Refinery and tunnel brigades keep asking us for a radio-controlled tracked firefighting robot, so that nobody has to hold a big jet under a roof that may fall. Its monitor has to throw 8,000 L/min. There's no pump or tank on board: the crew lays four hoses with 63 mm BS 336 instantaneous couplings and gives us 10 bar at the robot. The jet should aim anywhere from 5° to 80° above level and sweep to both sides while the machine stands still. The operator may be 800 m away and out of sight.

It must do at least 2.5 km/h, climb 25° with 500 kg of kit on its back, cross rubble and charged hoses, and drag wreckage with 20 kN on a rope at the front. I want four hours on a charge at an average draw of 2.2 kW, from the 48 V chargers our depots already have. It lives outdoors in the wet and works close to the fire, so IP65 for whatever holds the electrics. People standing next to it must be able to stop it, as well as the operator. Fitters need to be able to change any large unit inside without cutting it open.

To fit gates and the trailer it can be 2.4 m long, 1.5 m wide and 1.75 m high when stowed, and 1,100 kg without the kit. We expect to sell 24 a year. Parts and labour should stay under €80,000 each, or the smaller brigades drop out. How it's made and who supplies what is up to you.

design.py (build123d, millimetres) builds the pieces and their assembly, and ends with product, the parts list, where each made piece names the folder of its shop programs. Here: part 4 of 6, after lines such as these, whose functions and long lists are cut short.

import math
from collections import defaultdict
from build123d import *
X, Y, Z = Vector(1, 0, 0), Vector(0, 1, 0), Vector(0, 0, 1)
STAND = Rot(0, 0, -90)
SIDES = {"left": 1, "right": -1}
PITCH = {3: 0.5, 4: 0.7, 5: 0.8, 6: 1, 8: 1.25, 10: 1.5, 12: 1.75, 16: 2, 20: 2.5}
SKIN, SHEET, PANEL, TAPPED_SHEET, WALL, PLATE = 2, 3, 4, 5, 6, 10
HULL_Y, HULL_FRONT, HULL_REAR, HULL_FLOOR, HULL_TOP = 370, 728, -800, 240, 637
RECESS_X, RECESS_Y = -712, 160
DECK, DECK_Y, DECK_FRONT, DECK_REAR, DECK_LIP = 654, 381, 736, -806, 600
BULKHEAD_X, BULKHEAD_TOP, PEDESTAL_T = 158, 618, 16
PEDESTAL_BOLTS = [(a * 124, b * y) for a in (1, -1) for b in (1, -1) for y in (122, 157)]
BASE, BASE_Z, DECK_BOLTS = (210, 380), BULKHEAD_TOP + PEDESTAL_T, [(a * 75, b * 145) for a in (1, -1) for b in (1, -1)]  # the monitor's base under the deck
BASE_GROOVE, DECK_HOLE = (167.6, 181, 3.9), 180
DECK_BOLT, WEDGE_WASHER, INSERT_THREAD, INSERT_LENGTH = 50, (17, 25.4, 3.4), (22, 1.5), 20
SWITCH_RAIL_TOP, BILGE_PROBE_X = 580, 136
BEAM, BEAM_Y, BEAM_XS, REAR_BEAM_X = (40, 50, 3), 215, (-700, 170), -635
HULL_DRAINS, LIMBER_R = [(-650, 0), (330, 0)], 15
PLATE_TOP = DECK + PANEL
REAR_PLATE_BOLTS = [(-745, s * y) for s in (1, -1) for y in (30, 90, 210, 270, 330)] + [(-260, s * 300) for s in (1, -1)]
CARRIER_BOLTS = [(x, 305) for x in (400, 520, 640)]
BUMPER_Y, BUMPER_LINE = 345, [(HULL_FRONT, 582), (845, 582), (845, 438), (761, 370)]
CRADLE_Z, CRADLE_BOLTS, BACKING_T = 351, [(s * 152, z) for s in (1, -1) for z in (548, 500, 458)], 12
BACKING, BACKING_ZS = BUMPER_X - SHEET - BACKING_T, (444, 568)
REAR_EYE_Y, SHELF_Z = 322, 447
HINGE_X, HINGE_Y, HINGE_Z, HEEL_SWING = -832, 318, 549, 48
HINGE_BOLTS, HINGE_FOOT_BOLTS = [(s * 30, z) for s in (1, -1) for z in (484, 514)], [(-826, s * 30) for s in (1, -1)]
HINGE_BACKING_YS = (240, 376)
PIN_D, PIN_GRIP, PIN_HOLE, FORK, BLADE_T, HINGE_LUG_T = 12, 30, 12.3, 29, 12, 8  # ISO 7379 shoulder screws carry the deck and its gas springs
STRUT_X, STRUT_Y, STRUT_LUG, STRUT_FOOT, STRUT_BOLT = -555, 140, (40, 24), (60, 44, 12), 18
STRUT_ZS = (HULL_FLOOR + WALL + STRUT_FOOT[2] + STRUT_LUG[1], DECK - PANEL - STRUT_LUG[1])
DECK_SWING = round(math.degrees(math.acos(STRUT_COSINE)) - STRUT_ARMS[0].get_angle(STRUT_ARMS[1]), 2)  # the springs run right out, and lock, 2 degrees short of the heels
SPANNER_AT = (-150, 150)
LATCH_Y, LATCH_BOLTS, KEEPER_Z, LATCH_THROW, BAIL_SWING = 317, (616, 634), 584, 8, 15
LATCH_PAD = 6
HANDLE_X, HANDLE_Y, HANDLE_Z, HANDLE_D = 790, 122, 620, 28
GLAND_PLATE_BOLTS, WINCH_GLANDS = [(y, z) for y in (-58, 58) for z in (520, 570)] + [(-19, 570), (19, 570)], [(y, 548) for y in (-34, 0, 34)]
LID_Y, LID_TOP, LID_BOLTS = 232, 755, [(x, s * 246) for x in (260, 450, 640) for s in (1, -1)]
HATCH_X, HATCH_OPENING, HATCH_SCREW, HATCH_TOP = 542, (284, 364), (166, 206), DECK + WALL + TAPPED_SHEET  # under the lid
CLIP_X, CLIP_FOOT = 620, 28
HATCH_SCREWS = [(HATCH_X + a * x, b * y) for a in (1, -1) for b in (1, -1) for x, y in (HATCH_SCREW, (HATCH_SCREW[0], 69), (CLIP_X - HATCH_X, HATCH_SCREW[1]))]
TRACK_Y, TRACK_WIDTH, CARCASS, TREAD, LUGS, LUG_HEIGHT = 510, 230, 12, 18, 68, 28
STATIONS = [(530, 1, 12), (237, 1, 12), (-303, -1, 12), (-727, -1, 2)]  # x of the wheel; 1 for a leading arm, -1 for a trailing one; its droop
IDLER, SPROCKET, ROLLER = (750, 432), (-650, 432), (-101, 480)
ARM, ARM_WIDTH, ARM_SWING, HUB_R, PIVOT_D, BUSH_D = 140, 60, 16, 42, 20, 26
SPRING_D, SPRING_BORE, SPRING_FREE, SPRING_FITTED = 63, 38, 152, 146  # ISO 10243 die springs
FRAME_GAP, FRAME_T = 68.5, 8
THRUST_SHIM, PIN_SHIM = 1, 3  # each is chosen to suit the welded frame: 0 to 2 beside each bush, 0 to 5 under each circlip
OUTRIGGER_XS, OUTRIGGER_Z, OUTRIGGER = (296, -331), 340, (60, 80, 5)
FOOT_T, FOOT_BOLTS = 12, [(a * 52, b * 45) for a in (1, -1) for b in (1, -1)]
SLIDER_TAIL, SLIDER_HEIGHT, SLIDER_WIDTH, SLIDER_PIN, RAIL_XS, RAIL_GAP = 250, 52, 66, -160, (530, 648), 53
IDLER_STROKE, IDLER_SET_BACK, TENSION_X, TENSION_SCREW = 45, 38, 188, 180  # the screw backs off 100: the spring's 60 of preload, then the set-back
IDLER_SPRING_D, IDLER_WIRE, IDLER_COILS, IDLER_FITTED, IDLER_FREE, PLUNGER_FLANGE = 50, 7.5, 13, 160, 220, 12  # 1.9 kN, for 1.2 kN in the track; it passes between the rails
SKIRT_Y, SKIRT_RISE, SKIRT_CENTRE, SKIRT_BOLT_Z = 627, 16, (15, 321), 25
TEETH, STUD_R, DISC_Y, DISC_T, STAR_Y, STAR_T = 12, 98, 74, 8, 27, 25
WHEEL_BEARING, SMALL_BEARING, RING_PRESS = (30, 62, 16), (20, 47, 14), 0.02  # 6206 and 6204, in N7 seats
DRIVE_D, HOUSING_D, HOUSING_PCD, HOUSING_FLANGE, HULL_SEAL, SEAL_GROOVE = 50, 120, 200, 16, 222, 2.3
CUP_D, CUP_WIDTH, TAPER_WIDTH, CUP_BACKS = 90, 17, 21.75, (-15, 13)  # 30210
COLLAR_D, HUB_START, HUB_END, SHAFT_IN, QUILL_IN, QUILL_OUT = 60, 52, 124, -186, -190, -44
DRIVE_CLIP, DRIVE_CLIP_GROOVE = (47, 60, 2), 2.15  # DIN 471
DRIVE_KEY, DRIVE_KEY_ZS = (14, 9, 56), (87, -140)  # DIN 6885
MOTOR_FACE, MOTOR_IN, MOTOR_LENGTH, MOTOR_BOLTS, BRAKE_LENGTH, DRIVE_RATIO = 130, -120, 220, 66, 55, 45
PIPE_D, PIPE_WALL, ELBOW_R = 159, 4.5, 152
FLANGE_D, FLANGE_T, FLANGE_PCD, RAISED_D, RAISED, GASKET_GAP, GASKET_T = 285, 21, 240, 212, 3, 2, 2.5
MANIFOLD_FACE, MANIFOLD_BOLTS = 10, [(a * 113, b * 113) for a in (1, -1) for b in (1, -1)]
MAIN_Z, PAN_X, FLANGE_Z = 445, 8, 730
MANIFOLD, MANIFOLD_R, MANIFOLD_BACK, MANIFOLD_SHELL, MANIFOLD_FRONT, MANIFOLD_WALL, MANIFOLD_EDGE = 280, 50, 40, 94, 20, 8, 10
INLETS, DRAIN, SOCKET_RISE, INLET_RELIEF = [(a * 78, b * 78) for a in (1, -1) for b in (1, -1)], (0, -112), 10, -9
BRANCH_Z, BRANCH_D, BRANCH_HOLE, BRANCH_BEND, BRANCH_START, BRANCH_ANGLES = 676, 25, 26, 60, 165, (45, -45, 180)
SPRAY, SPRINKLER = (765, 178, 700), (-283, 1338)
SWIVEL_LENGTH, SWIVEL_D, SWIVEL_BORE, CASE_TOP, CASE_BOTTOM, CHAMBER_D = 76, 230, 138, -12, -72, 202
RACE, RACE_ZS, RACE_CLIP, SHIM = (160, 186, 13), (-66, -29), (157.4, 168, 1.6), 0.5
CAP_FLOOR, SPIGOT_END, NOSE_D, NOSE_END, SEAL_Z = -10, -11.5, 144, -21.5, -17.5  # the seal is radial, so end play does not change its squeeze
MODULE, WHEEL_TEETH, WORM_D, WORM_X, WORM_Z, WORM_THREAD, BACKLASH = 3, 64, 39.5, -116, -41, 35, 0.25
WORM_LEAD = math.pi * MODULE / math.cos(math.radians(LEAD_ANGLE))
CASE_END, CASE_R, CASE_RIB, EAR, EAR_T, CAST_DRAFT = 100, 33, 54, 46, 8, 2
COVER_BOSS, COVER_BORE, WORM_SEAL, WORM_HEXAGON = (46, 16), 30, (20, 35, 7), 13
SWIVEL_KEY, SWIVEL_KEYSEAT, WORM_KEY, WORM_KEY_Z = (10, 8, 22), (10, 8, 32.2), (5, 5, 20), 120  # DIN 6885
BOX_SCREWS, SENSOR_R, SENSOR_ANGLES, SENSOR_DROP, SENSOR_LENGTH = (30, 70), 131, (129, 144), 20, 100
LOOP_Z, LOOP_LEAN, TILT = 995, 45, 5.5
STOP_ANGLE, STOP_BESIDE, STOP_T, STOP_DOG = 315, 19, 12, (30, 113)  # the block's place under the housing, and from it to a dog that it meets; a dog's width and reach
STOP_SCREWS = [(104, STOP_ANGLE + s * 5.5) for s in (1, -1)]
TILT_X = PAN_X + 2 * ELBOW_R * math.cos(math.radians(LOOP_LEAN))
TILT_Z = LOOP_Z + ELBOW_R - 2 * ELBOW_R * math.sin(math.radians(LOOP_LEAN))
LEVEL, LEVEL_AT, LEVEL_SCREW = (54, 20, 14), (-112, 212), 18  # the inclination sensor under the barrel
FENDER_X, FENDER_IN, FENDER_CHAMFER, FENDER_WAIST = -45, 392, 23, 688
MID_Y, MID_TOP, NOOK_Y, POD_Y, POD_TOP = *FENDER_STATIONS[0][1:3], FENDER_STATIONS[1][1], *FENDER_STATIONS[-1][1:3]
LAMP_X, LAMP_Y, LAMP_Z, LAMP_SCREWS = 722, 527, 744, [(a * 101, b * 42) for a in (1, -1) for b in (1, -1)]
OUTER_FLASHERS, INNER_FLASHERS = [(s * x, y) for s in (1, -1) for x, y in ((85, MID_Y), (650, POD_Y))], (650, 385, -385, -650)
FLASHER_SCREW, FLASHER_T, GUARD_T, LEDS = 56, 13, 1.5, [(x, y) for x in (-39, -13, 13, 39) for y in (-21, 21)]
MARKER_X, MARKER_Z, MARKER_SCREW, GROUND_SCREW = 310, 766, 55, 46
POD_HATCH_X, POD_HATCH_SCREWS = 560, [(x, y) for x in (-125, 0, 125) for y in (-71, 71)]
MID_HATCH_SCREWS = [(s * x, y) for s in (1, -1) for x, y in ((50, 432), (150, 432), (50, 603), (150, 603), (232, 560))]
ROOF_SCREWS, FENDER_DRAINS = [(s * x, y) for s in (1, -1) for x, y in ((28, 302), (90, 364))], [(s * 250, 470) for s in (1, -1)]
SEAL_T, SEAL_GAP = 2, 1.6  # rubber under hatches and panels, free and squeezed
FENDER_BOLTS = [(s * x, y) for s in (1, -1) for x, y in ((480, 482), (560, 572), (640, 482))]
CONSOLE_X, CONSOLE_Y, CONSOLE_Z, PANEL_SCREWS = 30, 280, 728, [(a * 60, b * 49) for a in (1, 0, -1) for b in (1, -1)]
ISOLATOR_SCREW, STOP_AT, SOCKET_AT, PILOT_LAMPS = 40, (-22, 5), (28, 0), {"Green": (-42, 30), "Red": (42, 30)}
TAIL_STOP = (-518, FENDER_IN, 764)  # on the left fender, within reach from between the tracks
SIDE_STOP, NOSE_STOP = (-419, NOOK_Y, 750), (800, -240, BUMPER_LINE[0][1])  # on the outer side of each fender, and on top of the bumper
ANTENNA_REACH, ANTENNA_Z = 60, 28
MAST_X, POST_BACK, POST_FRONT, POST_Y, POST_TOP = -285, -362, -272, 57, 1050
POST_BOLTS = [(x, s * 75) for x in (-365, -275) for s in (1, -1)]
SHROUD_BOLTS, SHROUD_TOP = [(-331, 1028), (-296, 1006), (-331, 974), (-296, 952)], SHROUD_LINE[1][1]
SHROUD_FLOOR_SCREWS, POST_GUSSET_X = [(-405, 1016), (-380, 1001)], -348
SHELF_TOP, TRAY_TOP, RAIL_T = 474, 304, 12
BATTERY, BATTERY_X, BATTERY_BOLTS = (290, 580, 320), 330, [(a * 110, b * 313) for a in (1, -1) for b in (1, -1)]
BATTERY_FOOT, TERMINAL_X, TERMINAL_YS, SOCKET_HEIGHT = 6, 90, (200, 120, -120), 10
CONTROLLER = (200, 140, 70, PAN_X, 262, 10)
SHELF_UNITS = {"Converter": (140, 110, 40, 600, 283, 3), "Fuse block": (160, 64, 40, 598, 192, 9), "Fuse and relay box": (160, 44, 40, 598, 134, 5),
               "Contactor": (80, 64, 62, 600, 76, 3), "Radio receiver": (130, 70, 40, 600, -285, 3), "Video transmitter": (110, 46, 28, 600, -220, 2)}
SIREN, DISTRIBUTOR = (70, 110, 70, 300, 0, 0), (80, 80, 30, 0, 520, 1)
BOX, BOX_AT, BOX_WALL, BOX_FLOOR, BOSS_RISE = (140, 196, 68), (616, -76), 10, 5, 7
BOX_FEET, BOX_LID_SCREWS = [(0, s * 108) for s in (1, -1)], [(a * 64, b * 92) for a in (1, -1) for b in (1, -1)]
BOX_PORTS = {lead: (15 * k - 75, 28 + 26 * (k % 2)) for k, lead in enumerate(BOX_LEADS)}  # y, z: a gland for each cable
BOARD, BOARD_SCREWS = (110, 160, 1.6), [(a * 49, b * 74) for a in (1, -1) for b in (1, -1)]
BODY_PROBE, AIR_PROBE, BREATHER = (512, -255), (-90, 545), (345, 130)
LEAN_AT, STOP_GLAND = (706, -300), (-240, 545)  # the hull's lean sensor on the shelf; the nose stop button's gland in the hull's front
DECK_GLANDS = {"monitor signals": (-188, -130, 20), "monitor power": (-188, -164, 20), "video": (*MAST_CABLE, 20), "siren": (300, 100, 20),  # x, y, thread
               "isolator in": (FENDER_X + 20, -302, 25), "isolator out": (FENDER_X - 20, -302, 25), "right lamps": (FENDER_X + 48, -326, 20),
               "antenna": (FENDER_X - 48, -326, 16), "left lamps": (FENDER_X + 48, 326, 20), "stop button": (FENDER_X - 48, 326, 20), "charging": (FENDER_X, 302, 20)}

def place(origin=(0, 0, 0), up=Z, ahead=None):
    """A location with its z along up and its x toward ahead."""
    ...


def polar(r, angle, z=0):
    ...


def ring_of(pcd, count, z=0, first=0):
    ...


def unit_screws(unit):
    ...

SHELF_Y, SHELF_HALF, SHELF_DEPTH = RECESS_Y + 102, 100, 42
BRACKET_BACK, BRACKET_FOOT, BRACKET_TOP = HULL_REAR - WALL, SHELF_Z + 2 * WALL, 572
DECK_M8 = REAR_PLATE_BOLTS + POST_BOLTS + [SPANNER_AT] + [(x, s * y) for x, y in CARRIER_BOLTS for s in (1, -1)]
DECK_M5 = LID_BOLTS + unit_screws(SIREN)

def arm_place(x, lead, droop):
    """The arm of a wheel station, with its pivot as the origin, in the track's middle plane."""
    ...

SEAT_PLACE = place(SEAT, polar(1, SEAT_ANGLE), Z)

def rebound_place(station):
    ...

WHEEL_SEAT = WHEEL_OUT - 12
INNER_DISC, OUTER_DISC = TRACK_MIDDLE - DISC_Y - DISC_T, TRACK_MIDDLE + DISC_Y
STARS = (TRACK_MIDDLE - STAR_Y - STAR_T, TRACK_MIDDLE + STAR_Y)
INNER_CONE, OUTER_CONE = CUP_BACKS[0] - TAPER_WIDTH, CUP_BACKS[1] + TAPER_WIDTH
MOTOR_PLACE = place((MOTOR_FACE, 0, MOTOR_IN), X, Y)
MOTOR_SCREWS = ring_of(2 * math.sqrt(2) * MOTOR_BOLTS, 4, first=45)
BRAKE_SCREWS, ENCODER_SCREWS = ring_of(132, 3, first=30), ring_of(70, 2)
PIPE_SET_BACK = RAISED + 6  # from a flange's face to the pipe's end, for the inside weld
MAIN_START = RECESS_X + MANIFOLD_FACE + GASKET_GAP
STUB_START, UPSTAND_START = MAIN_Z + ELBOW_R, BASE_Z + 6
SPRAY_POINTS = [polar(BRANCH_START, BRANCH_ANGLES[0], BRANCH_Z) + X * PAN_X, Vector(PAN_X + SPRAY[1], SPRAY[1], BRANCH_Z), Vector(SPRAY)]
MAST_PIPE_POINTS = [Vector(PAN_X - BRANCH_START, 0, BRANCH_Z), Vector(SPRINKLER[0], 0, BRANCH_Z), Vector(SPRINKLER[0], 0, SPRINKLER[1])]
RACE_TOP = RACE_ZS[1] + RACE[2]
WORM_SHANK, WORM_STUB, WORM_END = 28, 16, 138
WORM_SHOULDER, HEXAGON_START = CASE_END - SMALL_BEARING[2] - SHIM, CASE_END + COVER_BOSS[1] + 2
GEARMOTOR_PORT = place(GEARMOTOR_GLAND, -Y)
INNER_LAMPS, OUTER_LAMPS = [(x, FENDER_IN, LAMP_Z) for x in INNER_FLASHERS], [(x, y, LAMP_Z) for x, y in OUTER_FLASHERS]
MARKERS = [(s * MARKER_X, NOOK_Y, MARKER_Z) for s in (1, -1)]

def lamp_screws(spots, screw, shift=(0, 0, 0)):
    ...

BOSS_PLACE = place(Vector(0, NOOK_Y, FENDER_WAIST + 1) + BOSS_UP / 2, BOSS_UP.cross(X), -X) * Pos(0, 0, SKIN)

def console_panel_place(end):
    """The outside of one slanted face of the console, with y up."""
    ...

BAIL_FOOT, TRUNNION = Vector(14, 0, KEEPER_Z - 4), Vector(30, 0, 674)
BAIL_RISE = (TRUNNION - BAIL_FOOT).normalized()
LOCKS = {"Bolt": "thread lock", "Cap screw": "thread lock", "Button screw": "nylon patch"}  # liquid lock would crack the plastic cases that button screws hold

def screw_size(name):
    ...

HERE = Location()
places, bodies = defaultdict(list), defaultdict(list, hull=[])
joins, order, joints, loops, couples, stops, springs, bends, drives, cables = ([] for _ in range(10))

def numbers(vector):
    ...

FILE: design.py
class Bench:
    """Notes the copies of one sub-assembly, their joins, and the way each comes in (a move, or several, from its place outward)."""

    def __init__(self, name, base=HERE, body="hull"):
        self.name, self.base, self.body, self.steps = name, STAND * base, body, []

    def within(self, base=HERE, body=None):
        """The same sub-assembly, for copies that lie in another frame or belong to another body."""
        other = Bench(self.name, base, body or self.body)
        other.steps = self.steps
        return other

    def point(self, p):
        return numbers((self.base * Pos(p)).position)

    def direction(self, v):
        return numbers((self.base * Pos(v)).position - self.base.position)

    def step(self, copies, way, **more):
        if isinstance(way, list):
            more["path"] = [self.direction(move) for move in way]
        elif way:
            more |= {"from": self.direction(way.normalized()), "travel": round(way.length)}
        self.steps.append({"put": copies, **more})

    def copy(self, piece, where, body=None, **joined):
        places[piece].append(self.base * where)
        name = f"{piece}-{len(places[piece])}"
        bodies[body or self.body].append(name)
        for how, others in joined.items():
            joins.extend([name, other, how] for other in ([others] if isinstance(others, str) else others))
        return name

    def put(self, piece, where=HERE, way=None, body=None, **joined):
        names = [self.copy(piece, spot, body, **joined) for spot in (where if isinstance(where, list) else [where])]
        self.step(names, way)
        return names if isinstance(where, list) else names[0]

    def unit(self, pieces, where, way, moving=None):
        """The parts of one bought unit; the second may belong to the moving body."""
        names = [self.copy(piece, where, moving if k == 1 else None) for k, piece in enumerate(pieces)]
        self.step(names, way)
        return names

    def screws(self, name, spots, out=Z, where=HERE, body=None, singly=False, travel=None, then=None, painted=False):
        """then gives the further moves of a screw that lies deep inside, from the place of its head."""
        way = (where * Pos(out * (travel or screw_size(name)[2] + 5))).position - where.position
        seats = [where * place(spot, out) for spot in spots]
        piece = f"{name}, {LOCKS[screw_size(name)[0]]}" + ", painted" * painted
        return [self.put(piece, batch, [way, *then(batch.position)] if then else way, body) for batch in (seats if singly or then else [seats])]

    def pin(self, at, out, *then):
        """A shoulder screw through a fork, with its head toward out; then gives its further moves."""
        screw = self.put("Shoulder screw", place(Vector(at) - out * PIN_GRIP / 2, out), [60 * out, *then] if then else 50 * out)
        self.put("Lock nut M10", place(Vector(at) - out * PIN_GRIP / 2, -out), -20 * out)
        return screw

    def weld_nuts(self, d, sheet, spots, out, kind="Weld"):
        self.put(f"{kind} nut M{d}", [place(spot, out) for spot in spots], 12 * out, weld=sheet)

    def bearing(self, name, where, housing, shaft, inner_body, outer_body=None, travel=90):
        rings = [self.copy(f"{name} inner ring", where, inner_body, press=shaft), self.copy(f"{name} outer ring", where, outer_body, press=housing)]
        self.step(rings, Plane(where).z_dir * travel)

    def fit(self, other, way):
        order.append({"group": other.name, "steps": other.steps})
        self.step(["@" + other.name], way)

    def lead(self, d, finish, *corners, body=None):
        """A cable of straight legs, rounded at its corners; a corner on another body is (body, place)."""
        owners, spots = zip(*[(c[0], Vector(c[1])) if isinstance(c, tuple) and len(c) == 2 else (body or self.body, Vector(c)) for c in corners])
        legs = [b - a for a, b in zip(spots, spots[1:])]
        wanted = [0, *[3.6 * d * math.tan(math.radians(a.get_angle(b)) / 2) for a, b in zip(legs, legs[1:])], 0]
        room = [min(1, (leg.length - 2) / (wanted[k] + wanted[k + 1] + 1e-9)) for k, leg in enumerate(legs)]
        reach = [0, *[want * min(a, b) for want, a, b in zip(wanted[1:], room, room[1:])], 0]
        through = []
        for k, leg in enumerate(legs):
            along = leg.normalized()
            ends = [(owners[k], spots[k] + along * reach[k]), (owners[k + 1], spots[k + 1] - along * reach[k + 1])]
            through += [[owner, self.point(spot), self.direction(along)] for owner, spot in ends[0 < k and reach[k] < 1:]]
        cables.append({"d": d, "finish": finish, "through": through})

    def joint(self, name, on, at, axis, kind="hinge", **more):
        joints.append({"name": name, "type": kind, "on": on, "moves": name, "at": self.point(at), "axis": self.direction(axis), **more})


def lifted(spots, z):
    return [(*p, z) for p in spots]


def weld_hull(robot):
    floor = robot.put("Hull floor")
    robot.weld_nuts(10, floor, [(HULL_REAR + WALL, s * HINGE_Y + dy, z) for s in (1, -1) for dy, z in HINGE_BOLTS], X, "Blind")
    bulkheads = []
    for s in (1, -1):
        bulkheads.append(robot.put("Bulkhead", Pos(PAN_X, 0, 0) * Rot(0, 0, 90 - 90 * s), 450 * Z, weld=floor))
        robot.weld_nuts(12, bulkheads[-1], [(PAN_X + x, y, BULKHEAD_TOP - WALL) for x, y in PEDESTAL_BOLTS if x * s > 0], -Z)
    shelf = robot.put("Equipment shelf", Pos(0, 0, SHELF_TOP), 200 * Z, weld=floor)
    wall = robot.put("Inlet wall", HERE, 450 * Z, weld=floor)
    floor_ribs = robot.put("Floor rib", [Pos(STRUT_X + s * (STRUT_FOOT[0] / 2 + WALL), 0, HULL_FLOOR + WALL) for s in (1, -1)], 420 * Z, weld=floor)
    sides = []
    for s in SIDES.values():
        robot.put("Battery rail", Pos(BATTERY_X, s * BATTERY_BOLTS[0][1], HULL_FLOOR + WALL), 420 * Z, weld=floor)
        robot.put("Switch rail", Pos(PAN_X, s * DECK_BOLTS[0][1], SWITCH_RAIL_TOP), [-20 * Z, 260 * s * Y], weld=bulkheads)
        plate = robot.put("Controller tray", Pos(PAN_X, s * CONTROLLER[4], TRAY_TOP), 230 * s * Y, weld=bulkheads)
        sides.append(robot.put("Hull side", Pos(0, s * (HULL_Y - WALL / 2), 0), 100 * s * Y, weld=[floor, shelf, plate, *bulkheads, *floor_ribs]))
        ribs = [Pos(x, s * (HULL_Y - WALL), HULL_FLOOR + WALL) * Rot(0, 0, 90 - 90 * s) for x in OUTRIGGER_XS]
        robot.put("Hull rib", ribs, 420 * Z, weld=[floor, sides[-1]])
    rim = robot.put("Hull rim", Pos(0, 0, HULL_TOP), 100 * Z, weld=[floor, wall, *sides])
    robot.put("Vent plate", Pos(HULL_REAR + 25, 0, HULL_TOP - 26), -100 * X, weld=wall)
    bumper = robot.put("Bumper", HERE, 150 * X, weld=floor)
    robot.put("Stop collar", place(NOSE_STOP, Z), 60 * Z, weld=bumper)
    for s in SIDES.values():
        backing = robot.put("Cradle backing", Pos(BACKING, s * CRADLE_BOLTS[0][0], 0), [-20 * X, 260 * s * Y], weld=bumper)
        robot.put("Winch strut", Pos(0, s * (CRADLE_BOLTS[0][0] + 14), 0), 260 * s * Y, weld=[floor, backing])
        robot.put("Latch keeper", Pos(HULL_FRONT, s * LATCH_Y, KEEPER_Z), 100 * Z, weld=floor)
        robot.put("Bumper cheek", Pos(0, s * (BUMPER_Y + PLATE / 2), 0), 100 * s * Y, weld=[floor, bumper])
        robot.put("Low tow eye", Pos(0, s * (BUMPER_Y + PLATE / 2), 0), 100 * s * Y, weld=floor)
        eye = robot.put("Rear tow eye", Pos(0, s * REAR_EYE_Y, 0), -100 * X, weld=floor)
        ledge = robot.put("Rear shelf", Pos(HULL_REAR, s * SHELF_Y, SHELF_Z + WALL / 2) * Rot(90 - 90 * s, 0, 0), 250 * Z, weld=[floor, eye])
        robot.put("Shelf gusset", Pos(HULL_REAR, s * (SHELF_Y - SHELF_HALF + WALL), SHELF_Z), -60 * X, weld=[floor, ledge])
    robot.put("Hull drain", [place((*p, HULL_FLOOR), -Z) for p in HULL_DRAINS], -20 * Z)
    return rim


def fit_wheel_pair(bench, where, holder, name, size, holder_body):
    """A live axle on two bearings, with a wheel on each end."""
    bearing, wheel_piece, axle_piece, sizes = {"large": ("Bearing 6206", "Road wheel", "Wheel axle", WHEEL_BEARING),
                                               "small": ("Bearing 6204", "Carrier roller", "Roller axle", SMALL_BEARING)}[size]
    along, wheels = Plane(where).z_dir, []
    shaft = bench.put(axle_piece, where, along * 130, name)
    ends = [where * place(up=s * Z) for s in (1, -1)]
    for end in ends:
        bench.bearing(bearing, end * Pos(0, 0, ARM_WIDTH / 2 - sizes[2]), holder, shaft, name, holder_body)
    for end in ends:
        wheels.append(bench.put(wheel_piece, end, Plane(end).z_dir * 70, name, press=shaft))
        bench.put("Axle washer", end * Pos(0, 0, WHEEL_SEAT), Plane(end).z_dir * 30, name)
        bench.screws("Cap screw M10x25", [(0, 0, WHEEL_SEAT + PANEL)], where=end, body=name)
    bench.joint(name, holder_body, where.position, Y)
    return wheels


def fit_track_frame(robot, side, s):
    """Returns the wheels that the track runs over, by their joints."""
    base = Pos(0, s * TRACK_Y, 0)
    frame, face, wheels = Bench(f"{side} track frame", base), FRAME_GAP / 2 + FRAME_T, {}
    plate_y = (FRAME_GAP + FRAME_T) / 2
    inner = frame.put("Frame plate", Pos(0, -s * plate_y, 0))
    spacers, pegs = [], []
    for k, station in enumerate(STATIONS, 1):
        top = arm_place(*station) * SEAT_PLACE * Pos(0, 0, SPRING_FITTED)
        seat = Bench(f"{side} spring seat {k}", base * top)
        spacers.append(seat.put("Spring seat", weld=inner))
        pegs.append(seat.put("Stop peg", HERE, -30 * Z, weld=spacers[-1]))
        frame.fit(seat, 80 * s * Y)
    spacers.append(block := frame.put("Tension block", place((TENSION_X, 0, IDLER[1]), X, Y), 80 * s * Y, weld=inner))
    spacers += frame.put("Idler rail", [Pos(0, 0, IDLER[1] + dz) for dz in (RAIL_GAP / 2, -RAIL_GAP / 2 - PLATE)], 80 * s * Y, weld=inner)
    roller_place = place((ROLLER[0], 0, ROLLER[1]), Y, Z)
    spacers.append(post := frame.put("Roller post", roller_place, 80 * s * Y, weld=inner))
    outer = frame.put("Frame plate", Pos(0, s * plate_y, 0), 80 * s * Y, weld=spacers)
    for x in OUTRIGGER_XS:
        root = place((x, s * (HULL_Y - TRACK_Y), OUTRIGGER_Z), s * Y)
        tube = frame.put("Outrigger", root * Pos(0, 0, FOOT_T), 250 * s * Y, weld=[inner, outer])
        frame.put("Outrigger foot", root, -50 * s * Y, weld=tube)
        frame.put("Skirt pad", root * Pos(0, 0, SKIRT_Y - SKIN - PLATE - HULL_Y), 50 * s * Y, weld=tube)
    wheels[f"{side} roller"] = fit_wheel_pair(frame, roller_place, post, f"{side} roller", "small", "hull")[0]

    def pin_through(spot, body=None):
        head = place(Vector(spot) + Y * s * face, s * Y)
        pin = frame.put("Pivot pin", head, 105 * s * Y, body)
        frame.put("Pin shim", head * Pos(0, 0, -2 * face - PIN_SHIM), -20 * s * Y, body)
        frame.put("Circlip 20", head * Pos(0, 0, -2 * face - PIN_SHIM - 1.45), -20 * s * Y, body, snap=pin)
        return pin

    name, idler_place = f"{side} slider", place((IDLER[0], 0, IDLER[1]), Y)
    tail = Vector(IDLER[0] - SLIDER_TAIL, 0, IDLER[1])
    seat = tail - X * IDLER_FITTED
    nut = frame.put("Nut M20", place((TENSION_X, 0, IDLER[1]), -X), -60 * X)
    frame.put(f"Bolt M20x{TENSION_SCREW}, thread lock", place(seat - X * (PLUNGER_FLANGE + TENSION_SCREW), -X), -(TENSION_SCREW + 5) * X,
              glue=[block, nut])  # the thread lock goes on once the tension is set, and anew after each change of it
    tensioner = Bench(f"{side} tensioner", base * place(seat, X))
    plunger = tensioner.put("Idler plunger")
    spring = tensioner.put("Idler spring", HERE, 240 * Z, name)
    frame.fit(tensioner, 400 * X)
    idler = Bench(f"{side} idler", base, name)  # it goes in with the screw backed off, and the spring is set once the track is on
    slider = idler.put("Idler slider", idler_place)
    pair = fit_wheel_pair(idler, idler_place, slider, f"{side} idler", "large", name)
    wheels[f"{side} idler"] = pair[0]
    frame.fit(idler, 260 * X)
    guide = pin_through((IDLER[0] + SLIDER_PIN, 0, IDLER[1]), name)
    frame.joint(name, "hull", idler_place.position, X, "slide", range=[0, IDLER_STROKE])  # the spring takes up the slack that rising wheels leave in the track
    springs.append({"copy": spring, "from": ["hull", frame.point(seat)], "to": [name, frame.point(tail)]})
    stops.extend([{"joint": name, "at": 0, "between": [slider, plunger]}, {"joint": name, "at": IDLER_STROKE, "between": [guide, outer]}])
    bends.extend([f"Track-{1 + (s < 0)}", copy] for copy in pair)

    for k in (2, 1, 3, 4):
        where, name = arm_place(*STATIONS[k - 1]), f"{side} arm {k}"
        seat, arm = where * SEAT_PLACE, Bench(name, base, name)
        down = -Plane(seat).z_dir
        spring = frame.put("Middle wheel spring" if k == 2 else "End wheel spring", seat, [down * 100, -250 * Z], name)  # both rear wheels bear the payload
        lever = arm.put("Wheel arm", where)
        for end in (1, -1):
            arm.put("Pivot bush", where * place((0, 0, end * ARM_WIDTH / 2), end * Z), Plane(where).z_dir * end * 30, press=lever)
            arm.put("Thrust shim", where * place((0, 0, end * (ARM_WIDTH / 2 + 3)), end * Z), Plane(where).z_dir * end * 30)
        buffer = arm.put("Bump stop", seat, -down * 30)
        wheels[f"{side} wheel {k}"] = fit_wheel_pair(arm, where * Pos(ARM, 0, 0), lever, f"{side} wheel {k}", "large", name)[0]
        frame.fit(arm, [down * 45, -250 * Z])
        pin_through(where.position)  # the arm is pinned with its spring slack, then jacked up 5 degrees for the rebound pin
        rebound = pin_through(rebound_place(STATIONS[k - 1]).position)
        frame.joint(name, "hull", where.position, Plane(where).z_dir, range=[0, ARM_SWING])
        springs.append({"copy": spring, "from": ["hull", frame.point(seat.position - down * SPRING_FITTED)], "to": [name, frame.point(seat.position)]})
        stops.extend([{"joint": name, "at": ARM_SWING, "between": [buffer, pegs[k - 1]]}, {"joint": name, "at": 0, "between": [lever, rebound]}])
    robot.fit(frame, 300 * s * Y)
    robot.screws("Bolt M12x20", [(x + dx, s * (HULL_Y - WALL), OUTRIGGER_Z + dz) for x in OUTRIGGER_XS for dx, dz in FOOT_BOLTS], -s * Y,
                 travel=70, then=lambda head: [450 * Z])
    return wheels


def drive_place(s):
    return place((SPROCKET[0], s * HULL_Y, SPROCKET[1]), s * Y)


def motor_place(s):
    """On the reducer, with the terminal box on top."""
    return MOTOR_PLACE * Rot(0, 0, 90 + 90 * s)


def fit_track_drive(robot, side, s):
    """Returns the sprocket's two stars."""
    base, flange = drive_place(s), motor_place(s)
    turning, rotor = f"{side} sprocket", f"{side} rotor"
    key_place = lambda z: Pos(DRIVE_D / 2 - 0.6 * DRIVE_KEY[1], 0, z)

    reducer = Bench(f"{side} reducer", base)
    parts = [reducer.copy("Reducer case", HERE), reducer.copy("Reducer quill", HERE, turning), reducer.copy("Reducer pinion", flange, rotor)]
    reducer.step(parts, None)
    motor = Bench(f"{side} motor", base * flange)
    windings = motor.unit(["Motor stator", "Motor rotor"], HERE, None, rotor)
    motor.unit(["Brake", "Brake rotor"], Pos(0, 0, MOTOR_LENGTH), 90 * Z, rotor)
    motor.screws("Cap screw M8x70", [p + Z * (MOTOR_LENGTH + BRAKE_LENGTH) for p in BRAKE_SCREWS])
    motor.put("Encoder", Pos(0, 0, MOTOR_LENGTH + BRAKE_LENGTH), 30 * Z)
    motor.screws("Button screw M5x12", [p + Z * (MOTOR_LENGTH + BRAKE_LENGTH + 4) for p in ENCODER_SCREWS])
    reducer.fit(motor, 60 * X)
    reducer.screws("Cap screw M10x25", [p + Z * 14 for p in MOTOR_SCREWS], where=flange, singly=True)
    robot.fit(reducer, [69 * X, -28 * s * Y, 400 * Z])

    output = Bench(f"{side} output", base)
    housing = output.put("Output housing")
    shaft = output.copy("Drive shaft", HERE, turning)
    for end, back in ((1, CUP_BACKS[1]), (-1, CUP_BACKS[0])):
        where = place((0, 0, back), end * Z)
        output.step([output.copy("Taper bearing cup", where, press=housing), output.copy("Taper bearing cone", where, turning, press=shaft)], 200 * end * Z)
        if end > 0:
            output.step([shaft], 260 * Z)
            output.put("Cone spacer", HERE, -220 * Z, turning)
    output.put("Circlip 50", Pos(0, 0, INNER_CONE - DRIVE_CLIP[2]), -170 * Z, turning, snap=shaft)
    output.put("Shaft seal", Pos(0, 0, 38), 100 * Z, press=housing)
    output.put("Drive key", [key_place(z) for z in DRIVE_KEY_ZS], 120 * X, turning)
    output.put("Hull seal", Pos(0, 0, 1.15), -240 * Z)
    robot.fit(output, 260 * s * Y)
    robot.screws("Bolt M12x40", ring_of(HOUSING_PCD, 8, HOUSING_FLANGE, 22.5), where=base)

    sprocket = Bench(f"{side} sprocket", base, turning)
    hub = sprocket.put("Sprocket hub")
    stars = [sprocket.put("Sprocket star", Pos(0, 0, z), way * Z, weld=hub) for z, way in zip(STARS, (-70, 40))]
    sprocket.put("Inner sprocket disc", Pos(0, 0, INNER_DISC), -30 * Z, weld=hub)
    sprocket.put("Sprocket stud", [Pos(p) for p in ring_of(2 * STUD_R, TEETH, STARS[1] + STAR_T)], 30 * Z, weld=stars[1])
    sprocket.put("Outer sprocket disc", Pos(0, 0, OUTER_DISC), 30 * Z)
    sprocket.screws("Bolt M8x25", ring_of(2 * STUD_R, TEETH, OUTER_DISC + DISC_T))
    robot.fit(sprocket, 200 * s * Y)
    robot.put("Shaft washer", base * Pos(0, 0, HUB_END), 120 * s * Y, turning)
    robot.screws("Bolt M16x40", [(0, 0, HUB_END + FRAME_T)], where=base, body=turning)

    robot.joint(turning, "hull", base.position, Y)
    robot.joint(rotor, "hull", (base * flange).position, X)
    couples.append({"follows": rotor, "drive": turning, "ratio": s * DRIVE_RATIO, "between": [parts[2], parts[1]], "unit": True})
    drives.append({"joint": turning, "by": windings, "rated": 540, "peak": 1100, "speed": 400, "brake": True})  # the motors' own peak; the controllers hold it to the reducers' 600
    return stars


def fit_track_and_skirt(robot, side, s, stars, wheels):
    track = robot.copy("Track", Pos(0, s * TRACK_Y, 0))
    robot.step([track], None, in_place="wound")  # the track is endless and is worked on over the wheels with the idler slid back
    for k, (name, copy) in enumerate(wheels.items()):
        couples.append({"follows": name, "drive": f"{side} sprocket", "between": [copy, stars[k % 2]], "belt": track})
    skirt = Bench(f"{side} skirt")
    frame = skirt.put(f"{side.title()} skirt frame")
    skirt.put(f"{side.title()} skirt floor", HERE, -60 * s * Y, weld=frame)
    robot.fit(skirt, 100 * s * Y)
    robot.screws("Bolt M10x16", [(x, s * SKIRT_Y, OUTRIGGER_Z + k * SKIRT_BOLT_Z) for x in OUTRIGGER_XS for k in (1, -1)], s * Y)


def fit_water_main(robot):
    robot.put("Bolt switch", [Pos(PAN_X + x, y, SWITCH_RAIL_TOP) for x, y in DECK_BOLTS], 120 * Z)
    main, back = Bench("water main"), place((MAIN_START, 0, MAIN_Z), X, Y)
    straight = main.put("Main pipe", back * Pos(0, 0, PIPE_SET_BACK))
    main.put("Main flange", back, -60 * X, weld=straight)
    main.put("Flange gasket", back * Pos(0, 0, -GASKET_GAP / 2), -60 * X)
    elbow = main.put("Main elbow", place((PAN_X - ELBOW_R, 0, MAIN_Z), X, Z), 60 * X, weld=straight)
    stub = main.put("Main stub", Pos(PAN_X, 0, STUB_START), 60 * Z, weld=elbow)
    pedestal = main.put("Pedestal", Pos(PAN_X, 0, BULKHEAD_TOP), 120 * Z, weld=stub)
    robot.fit(main, [35 * X, 450 * Z])
    robot.put("Thread insert", [Pos(PAN_X + x, y, BASE_Z - 0.3) for x, y in DECK_BOLTS], 30 * Z)
    robot.screws("Bolt M12x35", [(PAN_X + x, y, BASE_Z) for x, y in PEDESTAL_BOLTS])
    robot.put("Base seal", Pos(PAN_X, 0, BASE_Z - BASE_GROOVE[2] / 2), 60 * Z)

    manifold = Bench("manifold", place((RECESS_X, 0, MAIN_Z), -X, -Y))
    front_z = MANIFOLD_BACK + MANIFOLD_SHELL
    face, shells = front_z + MANIFOLD_FRONT, []
    plate = manifold.put("Manifold back")
    manifold.put("Manifold face", HERE, -30 * Z, weld=plate)
    for turn in (0, 180):
        where = Pos(0, 0, MANIFOLD_BACK + MANIFOLD_SHELL / 2) * Rot(0, 0, turn) * Rot(90, 0, 0)
        shells.append(manifold.put("Manifold shell", where, 60 * Z, weld=[plate, *shells]))
    front = manifold.put("Manifold front", Pos(0, 0, front_z), 60 * Z, weld=shells)
    manifold.put("Inlet socket", [Pos(*p, face) for p in INLETS], 40 * Z, weld=front)
    for p in INLETS:
        coupling = manifold.put("Inlet coupling", Pos(*p, face + SOCKET_RISE), 60 * Z)
        manifold.put("Inlet cap", Pos(*p, face + SOCKET_RISE), 60 * Z, press=coupling)
    manifold.put("Chain eye", Pos(0, 0, face), 40 * Z, weld=front)
    drain = Pos(*DRAIN, face) * Rot(0, 0, 45)
    manifold.step([manifold.copy("Drain valve", drain), manifold.copy("Drain handwheel", drain * place((-48, 0, 50), -X))], 130 * Z)
    robot.fit(manifold, -150 * X)
    lift_out = lambda head: [Y * (math.copysign(125, head.Y) - head.Y), 450 * Z]
    robot.screws("Bolt M12x25", [(RECESS_X + WALL, y, MAIN_Z + z) for y, z in MANIFOLD_BOLTS], X, travel=70, then=lift_out)
    robot.screws("Bolt M20x60", ring_of(FLANGE_PCD, 8, RAISED + FLANGE_T, 22.5), where=back, travel=80, then=lift_out)
    return pedestal


def on_side(unit, side):
    return (*unit[:4], side * unit[4], unit[5])


def fit_case(bench, piece, unit, z, screw="Button screw M5x10"):
    bench.put(piece, Pos(*unit[3:5], z), 400 * Z)
    bench.screws(screw, lifted(unit_screws(unit), z + 4), travel=400)

def fit_electrics(robot):
    floor = HULL_FLOOR + WALL + RAIL_T
    robot.put("Battery", Pos(BATTERY_X, 0, floor), 420 * Z)
    robot.screws("Bolt M10x16", [(BATTERY_X + x, y, floor + BATTERY_FOOT) for x, y in BATTERY_BOLTS])
    for s in SIDES.values():
        fit_case(robot, "Motor controller", on_side(CONTROLLER, s), TRAY_TOP)
        robot.put("Bilge probe", Pos(PAN_X + BILGE_PROBE_X, s * CONTROLLER[4], TRAY_TOP), 420 * Z)
    for piece, unit in SHELF_UNITS.items():
        fit_case(robot, piece, unit, SHELF_TOP)
    robot.put("Temperature probe", Pos(*BODY_PROBE, SHELF_TOP), 400 * Z)
    robot.put("Temperature probe", place((HULL_FRONT - WALL, *AIR_PROBE), -X), [-40 * X, 150 * Z])
    lean = Pos(*LEAN_AT, SHELF_TOP) * Rot(0, 0, 90)
    robot.put("Lean sensor", lean, [100 * Z, -40 * X, 150 * Z])
    robot.screws("Button screw M4x20", [(s * LEVEL_SCREW, 0, LEVEL[2]) for s in (1, -1)], where=lean, travel=70, then=lambda head: [-40 * X, 150 * Z])
    robot.put("Emergency stop button", place(NOSE_STOP, Z), 60 * Z)
    robot.put("Panel nut", place(Vector(NOSE_STOP) - Z * SHEET, -Z), [-45 * Z, -50 * X, -135 * Z, -160 * X - 124 * Z])  # from below, between hull and bumper
    robot.put("Cable gland M16", place((HULL_FRONT - WALL, *STOP_GLAND), -X), [-40 * X, 150 * Z])
    base = Pos(*BOX_AT, SHELF_TOP)
    box = Bench("control box", base)
    box.put("Control box")
    box.put("Main board", Pos(0, 0, BOX_FLOOR + BOSS_RISE), 60 * Z)
    box.screws("Cap screw M3x6", lifted(BOARD_SCREWS, BOX_FLOOR + BOSS_RISE + BOARD[2]))
    box.put("Cable gland M16", [place((-BOX[0] / 2, y, z), -X) for y, z in BOX_PORTS.values()], -30 * X)
    box.put("Control box lid", Pos(0, 0, BOX[2]), 30 * Z)
    box.screws("Button screw M5x12", lifted(BOX_LID_SCREWS, BOX[2] + SHEET))
    robot.fit(box, 250 * Z)
    robot.screws("Button screw M5x10", lifted(BOX_FEET, 4), where=base)
    robot.put("Gland plate", Pos(HULL_FRONT, 0, 0), 150 * Z)
    robot.screws("Button screw M5x10", [(HULL_FRONT + PANEL, y, z) for y, z in GLAND_PLATE_BOLTS], X)
    robot.put("Cable gland M20", [place((HULL_FRONT + PANEL, y, z), X) for y, z in WINCH_GLANDS], [15 * X, 150 * Z])


def fit_gas_spring(cover, side, s, deck, beam):
    """It hangs from the deck with its foot, which is then bolted to the hull's floor. It is fitted empty, and charged through its side valve
    once the finished deck is hoisted; there the eyes stand at its free length, so a charged spare is pinned in without force."""
    (x, y), (low, high) = (STRUT_X, s * STRUT_Y), STRUT_ZS
    fork, rod_body, tube_body = [y + k * (FORK - WALL) / 2 for k in (1, -1)], f"{side} gas spring rod", f"{side} gas spring tube"
    cover.put("Strut lug", [place((x, v, DECK - PANEL), -Z) for v in fork], -60 * Z, weld=[deck, beam])
    strut = Bench(f"{side} gas spring")
    foot = strut.put("Strut foot", Pos(x, y, HULL_FLOOR + WALL))
    strut.put("Strut lug", [Pos(x, v, low - STRUT_LUG[1]) for v in fork], 60 * Z, weld=foot)
    tube, rod, lock = (strut.copy(f"Gas spring {part}", place((x, y, high), -Z), body) for part, body in (("tube", tube_body), ("rod", rod_body), ("lock", rod_body)))
    strut.step([tube, rod, lock], 60 * Z)
    joins.append([lock, rod, "press"])
    strut.pin((x, y, low), s * Y)
    cover.fit(strut, -60 * Z)
    cover.pin((x, y, high), -s * Y, -150 * Z, -450 * X)
    cover.joint(rod_body, "hull", (x, y, low), Y)
    cover.joint(tube_body, rod_body, (x, y, high), Z, "slide")
    loops.append({"between": [tube_body, "deck"], "at": cover.point((x, y, high)), "axis": cover.direction(Y)})
    return [tube, rod]


def fit_deck(robot, rim, pedestal):
    """The deck swings up with monitor, pipes, fenders and mast on it, once its four bolts and two latches are undone.
    Two gas springs bear its weight, run out to their ends, and are propped there by their locking tubes. Returns the bench for what stands on it."""
    for s in SIDES.values():
        hinge = Bench(f"hinge bracket {s}", Pos(0, s * HINGE_Y, 0))
        hinge.put("Hinge blade", HERE, 60 * (Z - X), weld=hinge.put("Hinge bracket"))
        robot.fit(hinge, 200 * Z)
        robot.screws("Bolt M10x25", [(BRACKET_BACK, s * HINGE_Y + dy, z) for dy, z in HINGE_BOLTS], -X)
        robot.screws("Bolt M8x25", [(x, s * HINGE_Y + dy, BRACKET_FOOT) for x, dy in HINGE_FOOT_BOLTS])
        robot.put("Nut M8", [place((x, s * HINGE_Y + dy, SHELF_Z), -Z) for x, dy in HINGE_FOOT_BOLTS], -30 * Z)
    robot.put("Deck gasket", Pos(0, 0, HULL_TOP + WALL), 150 * Z, glue=rim)
    cover, under, lug_y = Bench("deck", body="deck"), DECK - PANEL, (FORK - HINGE_LUG_T) / 2
    deck = cover.put("Deck")
    cover.put("Hinge lug", [Pos(0, s * (HINGE_Y + lug_y), 0) for s in SIDES.values()], -60 * X, weld=deck)
    cover.put("Hinge stop lug", [Pos(0, s * (HINGE_Y - lug_y), 0) for s in SIDES.values()], -60 * X, weld=deck)
    cover.put("Hinge backing", [Pos(DECK_REAR, s * sum(HINGE_BACKING_YS) / 2, 0) for s in SIDES.values()], 20 * X, weld=deck)
    arms = cover.put("Handle bracket", [Pos(HANDLE_X, s * (HANDLE_Y + WALL / 2), HANDLE_Z) for s in SIDES.values()], 60 * X, weld=deck)
    cover.put("Handle", place((HANDLE_X, 0, HANDLE_Z), Y), 60 * X, weld=arms)
    beams = cover.put("Deck beam", [place((BEAM_XS[0], s * BEAM_Y, under - BEAM[1] / 2), X, Y) for s in SIDES.values()], -80 * Z, weld=deck)
    cross, _ = [cover.put("Cross beam", place((x, BEAM[0] / 2 - BEAM_Y, under - BEAM[1] / 2), Y), -80 * Z, weld=[deck, *beams])
                for x in (STRUT_X + (STRUT_LUG[0] + BEAM[0]) / 2, REAR_BEAM_X)]
    for s, beam in zip(SIDES.values(), beams):
        cover.put("Deck rib", Pos(BEAM_XS[0] - PLATE / 2, s * (BEAM_Y + BEAM[0] / 2), under) * Rot(0, 0, 90 - 90 * s), -80 * Z, weld=[deck, beam])
    base = cover.put("Monitor base", Pos(PAN_X, 0, BASE_Z), -80 * Z, weld=deck)
    upstand = cover.put("Upstand", Pos(PAN_X, 0, UPSTAND_START), 60 * Z, weld=base)
    fittings = [cover.put("Branch fitting", place((PAN_X, 0, BRANCH_Z), polar(1, a), polar(1, a + 90)), polar(30, a), weld=upstand) for a in BRANCH_ANGLES]
    cover.put("Main flange", place((PAN_X, 0, FLANGE_Z - GASKET_GAP / 2), -Z), 60 * Z, weld=upstand)
    for d, spots in ((8, DECK_M8), (5, DECK_M5)):
        cover.weld_nuts(d, deck, lifted(spots, under), -Z, "Blind")
    cover.put("Latch backing", [Pos(DECK_FRONT + PANEL, s * LATCH_Y, 0) for s in SIDES.values()], 20 * X, weld=deck)
    cover.put("Hatch coaming", Pos(0, 0, DECK), 20 * Z, weld=deck)
    cover.put("Hatch gasket", Pos(HATCH_X, 0, DECK), 30 * Z, glue=deck)
    for x, y, d in DECK_GLANDS.values():
        cover.put(f"Cable gland M{d}", Pos(x, y, DECK), 30 * Z)
    cover.put("Breather", Pos(*BREATHER, DECK), 30 * Z)
    struts = [fit_gas_spring(cover, side, s, deck, cross) for side, s in SIDES.items()]
    robot.fit(cover, 450 * Z)
    robot.screws("Bolt M10x16", [(STRUT_X + a * STRUT_BOLT, b * STRUT_Y, HULL_FLOOR) for a in (1, -1) for b in (1, -1)], -Z)
    for s in SIDES.values():
        robot.pin((HINGE_X, s * HINGE_Y, HINGE_Z), Y)

    robot, undone = robot.within(body="deck"), {}
    for k, (x, y) in enumerate(DECK_BOLTS, 1):
        name, head = f"deck bolt {k}", Vector(PAN_X + x, y, DECK)
        robot.put("Wedge washer", Pos(head), 40 * Z, name)
        robot.put(f"Bolt M16x{DECK_BOLT}", Pos(head + Z * WEDGE_WASHER[2]), 55 * Z, name)
        undone[name] = 360 * DECK_BOLT // PITCH[16]
        robot.joint(name, "hull", head, Z, "screw", pitch=PITCH[16], range=[0, undone[name]], comes_out=True)
    for side, s in SIDES.items():
        name, where = f"{side} latch", Pos(DECK_FRONT + PANEL + LATCH_PAD, s * LATCH_Y, 0)
        latch = robot.unit(["Latch", "Latch bail"], where, [-6 * Z, 22 * X, 200 * Z], name)
        robot.screws("Button screw M5x12", [(4, 0, z) for z in LATCH_BOLTS], X, where)
        robot.joint(name, "deck", where.position + TRUNNION, -BAIL_RISE, "turn-slide", about=robot.direction(-Y), range={"slide": [0, LATCH_THROW], "turn": [0, BAIL_SWING]},
                    after={f"{name}.slide": LATCH_THROW}, holds_by=latch)
        undone |= {f"{name}.slide": LATCH_THROW, f"{name}.turn": BAIL_SWING}
        carrier = Bench(f"fender carrier {s}", body="deck")
        plate = carrier.put("Fender carrier", Pos(0, 0, DECK + PANEL / 2) * Rot(90 - 90 * s, 0, 0))
        carrier.weld_nuts(8, plate, [(FENDER_X + x, s * y, DECK) for x, y in FENDER_BOLTS if x > 0], -Z)
        robot.fit(carrier, 60 * Z)
        robot.screws("Bolt M8x16", [(x, s * y, PLATE_TOP) for x, y in CARRIER_BOLTS])
    robot.joint("deck", "hull", (HINGE_X, 0, HINGE_Z), -Y, range=[0, DECK_SWING], after=undone, holds_by=struts[0])
    stops.extend([{"joint": "deck", "at": 0, "between": [base, pedestal]}, {"joint": "deck", "at": DECK_SWING, "between": struts[0]}])
    robot.put("Ratchet spanner", Pos(*SPANNER_AT, DECK) * Rot(0, 0, 90), 60 * Z)
    robot.put("Wing screw", Pos(*SPANNER_AT, DECK + 9), 40 * Z)
    rear = Bench("rear deck plate", body="deck")
    rear.weld_nuts(8, rear.put("Rear deck plate"), [(FENDER_X + x, s * y, DECK) for x, y in FENDER_BOLTS if x < 0 for s in (1, -1)], -Z)
    robot.fit(rear, 100 * Z)
    robot.screws("Bolt M8x16", lifted(REAR_PLATE_BOLTS, PLATE_TOP))
    fit_case(robot, "Siren", SIREN, DECK, "Button screw M5x14")
    robot.put("Service hatch", Pos(0, 0, HATCH_TOP), 60 * Z)

    post = Bench("mast post", body="deck")
    foot = post.put("Mast foot", Pos(0, 0, PLATE_TOP))
    channel = post.put("Mast post", HERE, 40 * Z, weld=foot)
    for s in SIDES.values():
        post.put("Post gusset", Pos(POST_GUSSET_X, s * POST_Y, PLATE_TOP + WALL) * Rot(0, 0, 90 - 90 * s), 40 * (Z + s * Y), weld=[foot, channel])
        post.weld_nuts(8, channel, [(x, s * (POST_Y - PANEL), z) for x, z in SHROUD_BOLTS], -s * Y)
    robot.fit(post, 100 * Z)
    robot.screws("Bolt M8x25", lifted(POST_BOLTS, PLATE_TOP + WALL))

    for angle, fitting in zip(BRANCH_ANGLES, fittings):
        out, s = polar(1, angle), math.copysign(1, angle)
        start, corner, end = MAST_PIPE_POINTS if angle == 180 else [Vector(p.X, s * p.Y, p.Z) for p in SPRAY_POINTS]
        piece, way = ("Mast pipe", [20 * out, 10 * Z, 26 * out]) if angle == 180 else ("Spray pipe", [70 * out])
        tube = robot.put(piece, place(start, (corner - start).cross(end - corner), out), [*way, 450 * Z], crimp=fitting)  # a ferrule under a nut
        if angle != 180:
            ahead = (end - corner).normalized()
            joins.append([robot.unit(["Spray socket", "Spray head"], place(end, ahead), 60 * ahead)[0], tube, "crimp"])
            clip = Pos(CLIP_X, s * SPRAY[1], HATCH_TOP) * Rot(0, 0, 90 + 90 * s)
            robot.put("Pipe clip", clip, 80 * Z)
            robot.screws("Button screw M5x14", [(0, -CLIP_FOOT, 4)], where=clip)
    robot.screws("Button screw M5x10", [(x, y, HATCH_TOP) for x, y in HATCH_SCREWS if x != CLIP_X])
    robot.put("Lid", HERE, 150 * Z)
    robot.screws("Button screw M5x12", lifted(LID_BOLTS, DECK + SKIN))
    return robot


def fender_place(s):
    """Both fenders are alike; the right one is turned end for end."""
    return Pos(FENDER_X, 0, 0) * Rot(0, 0, 90 - 90 * s)


def fit_fender(robot, side, s):
    base = fender_place(s)
    fender = Bench(f"{side} fender", base, "deck")
    bottom = fender.put("Fender floor")
    fender.weld_nuts(5, bottom, lifted(unit_screws(DISTRIBUTOR), PLATE_TOP), -Z)
    inner = fender.put("Fender stop wall" if s > 0 else "Fender wall", HERE, -60 * Y, weld=fender.put("Fender lower bevel", HERE, -60 * (Y + Z), weld=bottom))
    wall = fender.put("Fender side", HERE, 60 * Y, weld=fender.put("Fender sill", HERE, 60 * (Y - Z), weld=bottom))
    fender.put("Stop collar", place(SIDE_STOP, Y), 60 * Y, weld=wall)
    fender.weld_nuts(4, inner, lamp_screws(INNER_LAMPS, FLASHER_SCREW, SKIN * Y), Y)
    fender.weld_nuts(4, wall, lamp_screws(OUTER_LAMPS, FLASHER_SCREW, -SKIN * Y) + lamp_screws(MARKERS, MARKER_SCREW, -SKIN * Y), -Y)
    roof = Bench(f"{side} fender top", base, "deck")
    last = roof.put("Fender top", weld=fender.put("Fender outer bevel", HERE, 60 * (Y + Z), weld=wall))
    pods = [(end * POD_HATCH_X + x, LAMP_Y + y) for end in (1, -1) for x, y in POD_HATCH_SCREWS]
    roof.weld_nuts(5, last, lifted(pods, POD_TOP - SKIN) + lifted(MID_HATCH_SCREWS, MID_TOP - SKIN), -Z)
    fender.fit(roof, 60 * Z)
    fender.put("Fender inner bevel", HERE, 60 * (Z - Y), weld=[last, inner])
    for end in (1, -1):
        fender.put("Lamp plate", Pos(end * LAMP_X, LAMP_Y, LAMP_Z), 100 * end * X, weld=[bottom, last, wall, inner])
        boss, inward = Bench(f"{side} lamp boss {end}", base * Pos(end * MARKER_X, 0, 0), "deck"), -Plane(BOSS_PLACE).z_dir
        boss.weld_nuts(4, boss.put("Lamp boss", weld=wall), lamp_screws([BOSS_PLACE.position], GROUND_SCREW, SKIN * inward), inward)
        fender.fit(boss, 60 * Y)
    console = Bench(f"{side} console", base, "deck")
    shell = console.put("Console", weld=inner)
    for face in (Plane(console_panel_place(end)) for end in (1, -1)):
        console.weld_nuts(5, shell, [face.from_local_coords(p) for p in lifted(PANEL_SCREWS, -SKIN)], -face.z_dir)
    console.weld_nuts(5, console.put("Console roof", HERE, 60 * Z, weld=shell), lifted(ROOF_SCREWS, MID_TOP - SKIN), -Z)
    fender.fit(console, -60 * Y)
    fit_case(fender, "Lamp distributor", DISTRIBUTOR, PLATE_TOP + SKIN)

    for end in (1, -1):
        where = place((end * (LAMP_X + TAPPED_SHEET / 2), LAMP_Y, LAMP_Z), end * X, end * Y)
        fender.unit(["Headlamp housing", "Headlamp reflector", "Headlamp glass"], where, 150 * end * X)
        fender.screws("Button screw M5x14", lifted(LAMP_SCREWS, 8), where=where)
        where = place((end * MARKER_X, NOOK_Y, MARKER_Z), Y)
        fender.unit(["Marker base", "Marker lens"], where, 60 * Y)
        fender.screws("Button screw M4x20", [(k * MARKER_SCREW, 0, 13) for k in (1, -1)], where=where)
        where = Pos(end * MARKER_X, 0, 0) * BOSS_PLACE
        fender.put("Ground light", where, 60 * Plane(where).z_dir)
        fender.screws("Button screw M4x20", [(k * GROUND_SCREW, 0, 13) for k in (1, -1)], where=where)
    for x, y, out in [(*p, Y) for p in OUTER_FLASHERS] + [(x, FENDER_IN, -Y) for x in INNER_FLASHERS]:
        where, screws = place((x, y, LAMP_Z), out), [(k * FLASHER_SCREW, 0) for k in (1, -1)]
        if (side, x) == ("right", INNER_FLASHERS[1]):
            bracket = fender.put("Antenna bracket", where, 60 * out)
            fender.put("Antenna gusset", [where * Pos(k * 23, 0, 0) for k in (1, -1)], 60 * (out - Z), weld=bracket)
            fender.screws("Button screw M4x10", lifted(screws, SHEET), where=where)
            fender.put("Antenna grommet", where * Pos(0, 0, SHEET), 30 * out, snap=inner)
            foot = where * place((0, ANTENNA_Z + SHEET, ANTENNA_REACH), Y)
            fender.unit(["Antenna spring", "Antenna collar", "Antenna radome"], foot, 60 * Z)
            fender.put("Nut M12", foot * place((0, 0, -SHEET), -Z), -30 * Z)
        else:
            fender.put("Flasher", where, 60 * out)
            fender.put("Flasher guard", where, 60 * out)
            fender.screws("Button screw M4x20", lifted(screws, FLASHER_T + GUARD_T), where=where)

    for end in (1, -1):
        where = console_panel_place(end) * Pos(0, 0, SEAL_GAP)
        piece = "Blank panel" if end == s else "Stop panel" if s > 0 else "Isolator panel"
        panel = Bench(f"{side} {piece.lower()}", base * where, "deck")
        plate = panel.put(piece)
        if piece == "Isolator panel":
            panel.weld_nuts(4, plate, lamp_screws([(0, 0, 0)], ISOLATOR_SCREW), -Z)
        panel.put("Panel gasket", Pos(0, 0, -SEAL_T), -30 * Z, glue=plate)
        if piece == "Isolator panel":
            panel.unit(["Isolator body", "Isolator knob"], Pos(0, 0, SKIN), 60 * Z)
            panel.screws("Button screw M4x20", [(k * ISOLATOR_SCREW, 0, SKIN + 13) for k in (1, -1)])
            for colour, spot in PILOT_LAMPS.items():
                panel.put(f"{colour} pilot lamp", Pos(*spot, SKIN), 30 * Z)
                panel.put("Lamp nut", place((*spot, 0), -Z), -30 * Z)
        if piece == "Stop panel":
            for fitting, spot in (("Emergency stop button", STOP_AT), ("Charging socket", SOCKET_AT)):
                panel.put(fitting, Pos(*spot, SKIN), 60 * Z)
                panel.put("Panel nut", place((*spot, 0), -Z), -60 * Z)
        fender.fit(panel, 70 * Plane(where).z_dir)
        fender.screws("Button screw M5x12", lifted(PANEL_SCREWS, SKIN), where=where)

    if s > 0:
        fender.put("Emergency stop button", place(TAIL_STOP, -Y), -60 * Y)
        fender.put("Panel nut", place(Vector(TAIL_STOP) + Y * SKIN, Y), [100 * Y, 100 * Z])
    fender.put("Emergency stop button", place(SIDE_STOP, Y), 60 * Y)
    fender.put("Panel nut", place(Vector(SIDE_STOP) - Y * SKIN, -Y), [-70 * Y, -80 * X, 110 * Z])
    robot.fit(fender, 200 * Z)
    robot.screws("Bolt M8x16", lifted(FENDER_BOLTS, PLATE_TOP + SKIN), where=base, travel=200)
    hatches = [("Pod", Pos(end * POD_HATCH_X, LAMP_Y, POD_TOP), POD_HATCH_SCREWS) for end in (1, -1)] + [("Middle", Pos(0, 0, MID_TOP), MID_HATCH_SCREWS + ROOF_SCREWS)]
    for kind, where, screws in hatches:
        robot.put(f"{kind} gasket", base * where, 60 * Z)
        robot.put(f"{kind} hatch", base * where * Pos(0, 0, SEAL_GAP), 60 * Z)
        robot.screws("Button screw M5x12", lifted(screws, SEAL_GAP + SKIN), where=base * where)


PAN_PLACE = Pos(PAN_X, 0, LOOP_Z)
TILT_PLACE = place((TILT_X, -ELBOW_R - SWIVEL_LENGTH, TILT_Z), -Y, -Z)
JET = Vector(math.cos(math.radians(TILT)), 0, math.sin(math.radians(TILT)))
JET_PLACE = place((TILT_X, 0, TILT_Z), JET, Z)
LEVEL_PLACE = place((LEVEL_AT[0], WALL / 2, LEVEL_AT[1]), Y, Z)
JUNCTION_PLACE = PAN_PLACE * place((WORM_X - CASE_RIB, sum(BOX_SCREWS) / 2, WORM_Z), -X, -Y)


def gearmotor_place(base, end):
    return base * place((WORM_X, end * CASE_END, WORM_Z), end * Y)


def fit_swivel(bench, name, base, spigot, spigot_body, end, limits):
    """The housing, worm drive and stops of one monitor axis, on its spigot; end is the side that the gearmotor is on."""
    axis, worm_body = Plane(base).z_dir, f"{name} worm"
    way = 1 if spigot_body == "deck" else -1
    dogs = [base * Rot(0, 0, STOP_ANGLE + way * (limit + math.copysign(STOP_BESIDE, limit))) for limit in limits]
    dogs = [bench.put("Stop dog", where, 40 * Plane(where).x_dir, spigot_body, weld=spigot) for where in dogs]
    housing = bench.put("Swivel housing", base, 100 * axis, "pan")
    block = base * Rot(0, 0, STOP_ANGLE)
    stop = bench.put("Stop block", block, 60 * Plane(block).x_dir, "pan")
    bench.screws("Cap screw M8x25", [polar(*p, CASE_BOTTOM - STOP_T) for p in STOP_SCREWS], -Z, base, "pan")
    stops.extend({"joint": name, "at": limit, "between": [stop, dog]} for limit, dog in zip(limits, dogs))
    bench.bearing("Swivel bearing", base * Pos(0, 0, RACE_ZS[0]), housing, [], spigot_body, "pan")
    bench.put("Swivel key", base * Pos(RACE[0] / 2 - 0.6 * SWIVEL_KEY[1], 0, WORM_Z), [8 * Plane(base).x_dir, 80 * axis], spigot_body)
    gear = bench.put("Worm wheel", base * Pos(0, 0, WORM_Z), 80 * axis, spigot_body)
    bench.bearing("Swivel bearing", base * Pos(0, 0, RACE_ZS[1]), [], [], spigot_body, "pan")
    bench.put("Circlip 160", base * Pos(0, 0, RACE_TOP), 40 * axis, spigot_body, snap=spigot)
    bench.put("Cap shim", base * Pos(0, 0, RACE_TOP), 40 * axis, "pan")
    bench.step([bench.copy("Swivel seal", base * Pos(0, 0, SEAL_Z), spigot_body)], None, in_place="opened")

    middle = base * place((WORM_X, 0, WORM_Z), end * Y)
    along = Plane(middle).z_dir
    worm = bench.copy("Worm", middle, worm_body)
    bench.step([worm], 250 * along, lead=round(WORM_LEAD, 4), at=bench.point(middle.position))
    for s in (1, -1):
        seat = middle * place((0, 0, s * WORM_SHOULDER), s * Z)
        bench.bearing("Bearing 7204", seat, housing, worm, worm_body, "pan", 70)
        bench.put("Worm shim", seat * Pos(0, 0, SMALL_BEARING[2]), 60 * s * along, "pan")
    cover, motor = gearmotor_place(base, -end), gearmotor_place(base, end)
    lid = bench.put("Worm cover", cover, -60 * along, "pan")
    bench.put("Worm seal", cover * Pos(0, 0, COVER_BOSS[1] - WORM_SEAL[2]), -40 * along, "pan", press=lid)
    bench.put("Worm key", middle * Pos(WORM_STUB / 2 - 0.6 * WORM_KEY[1], 0, WORM_KEY_Z), 10 * Plane(base).x_dir, worm_body)
    parts = [bench.copy("Gearmotor case", motor, "pan"), bench.copy("Gearmotor shaft", motor, worm_body)]
    bench.step(parts, 70 * along)
    bench.put("Cable gland M16", motor * GEARMOTOR_PORT, -30 * Plane(motor).y_dir, "pan")
    for where in (cover, motor):
        bench.screws("Cap screw M6x20", [(s * EAR, 0, EAR_T) for s in (1, -1)], where=where, body="pan")
    bench.put("Grease nipple", base * place((WORM_X - CASE_RIB, 0, WORM_Z), -X), -20 * Plane(base).x_dir, "pan")

    bench.joint(worm_body, "pan", middle.position, Plane(base).y_dir)
    couples.append({"follows": worm_body, "drive": name, "ratio": end * WHEEL_TEETH, "between": [worm, gear]})
    drives.append({"joint": name, "by": parts, "rated": 320, "peak": 640, "speed": 9, "brake": True})  # it has no brake: the worm locks itself
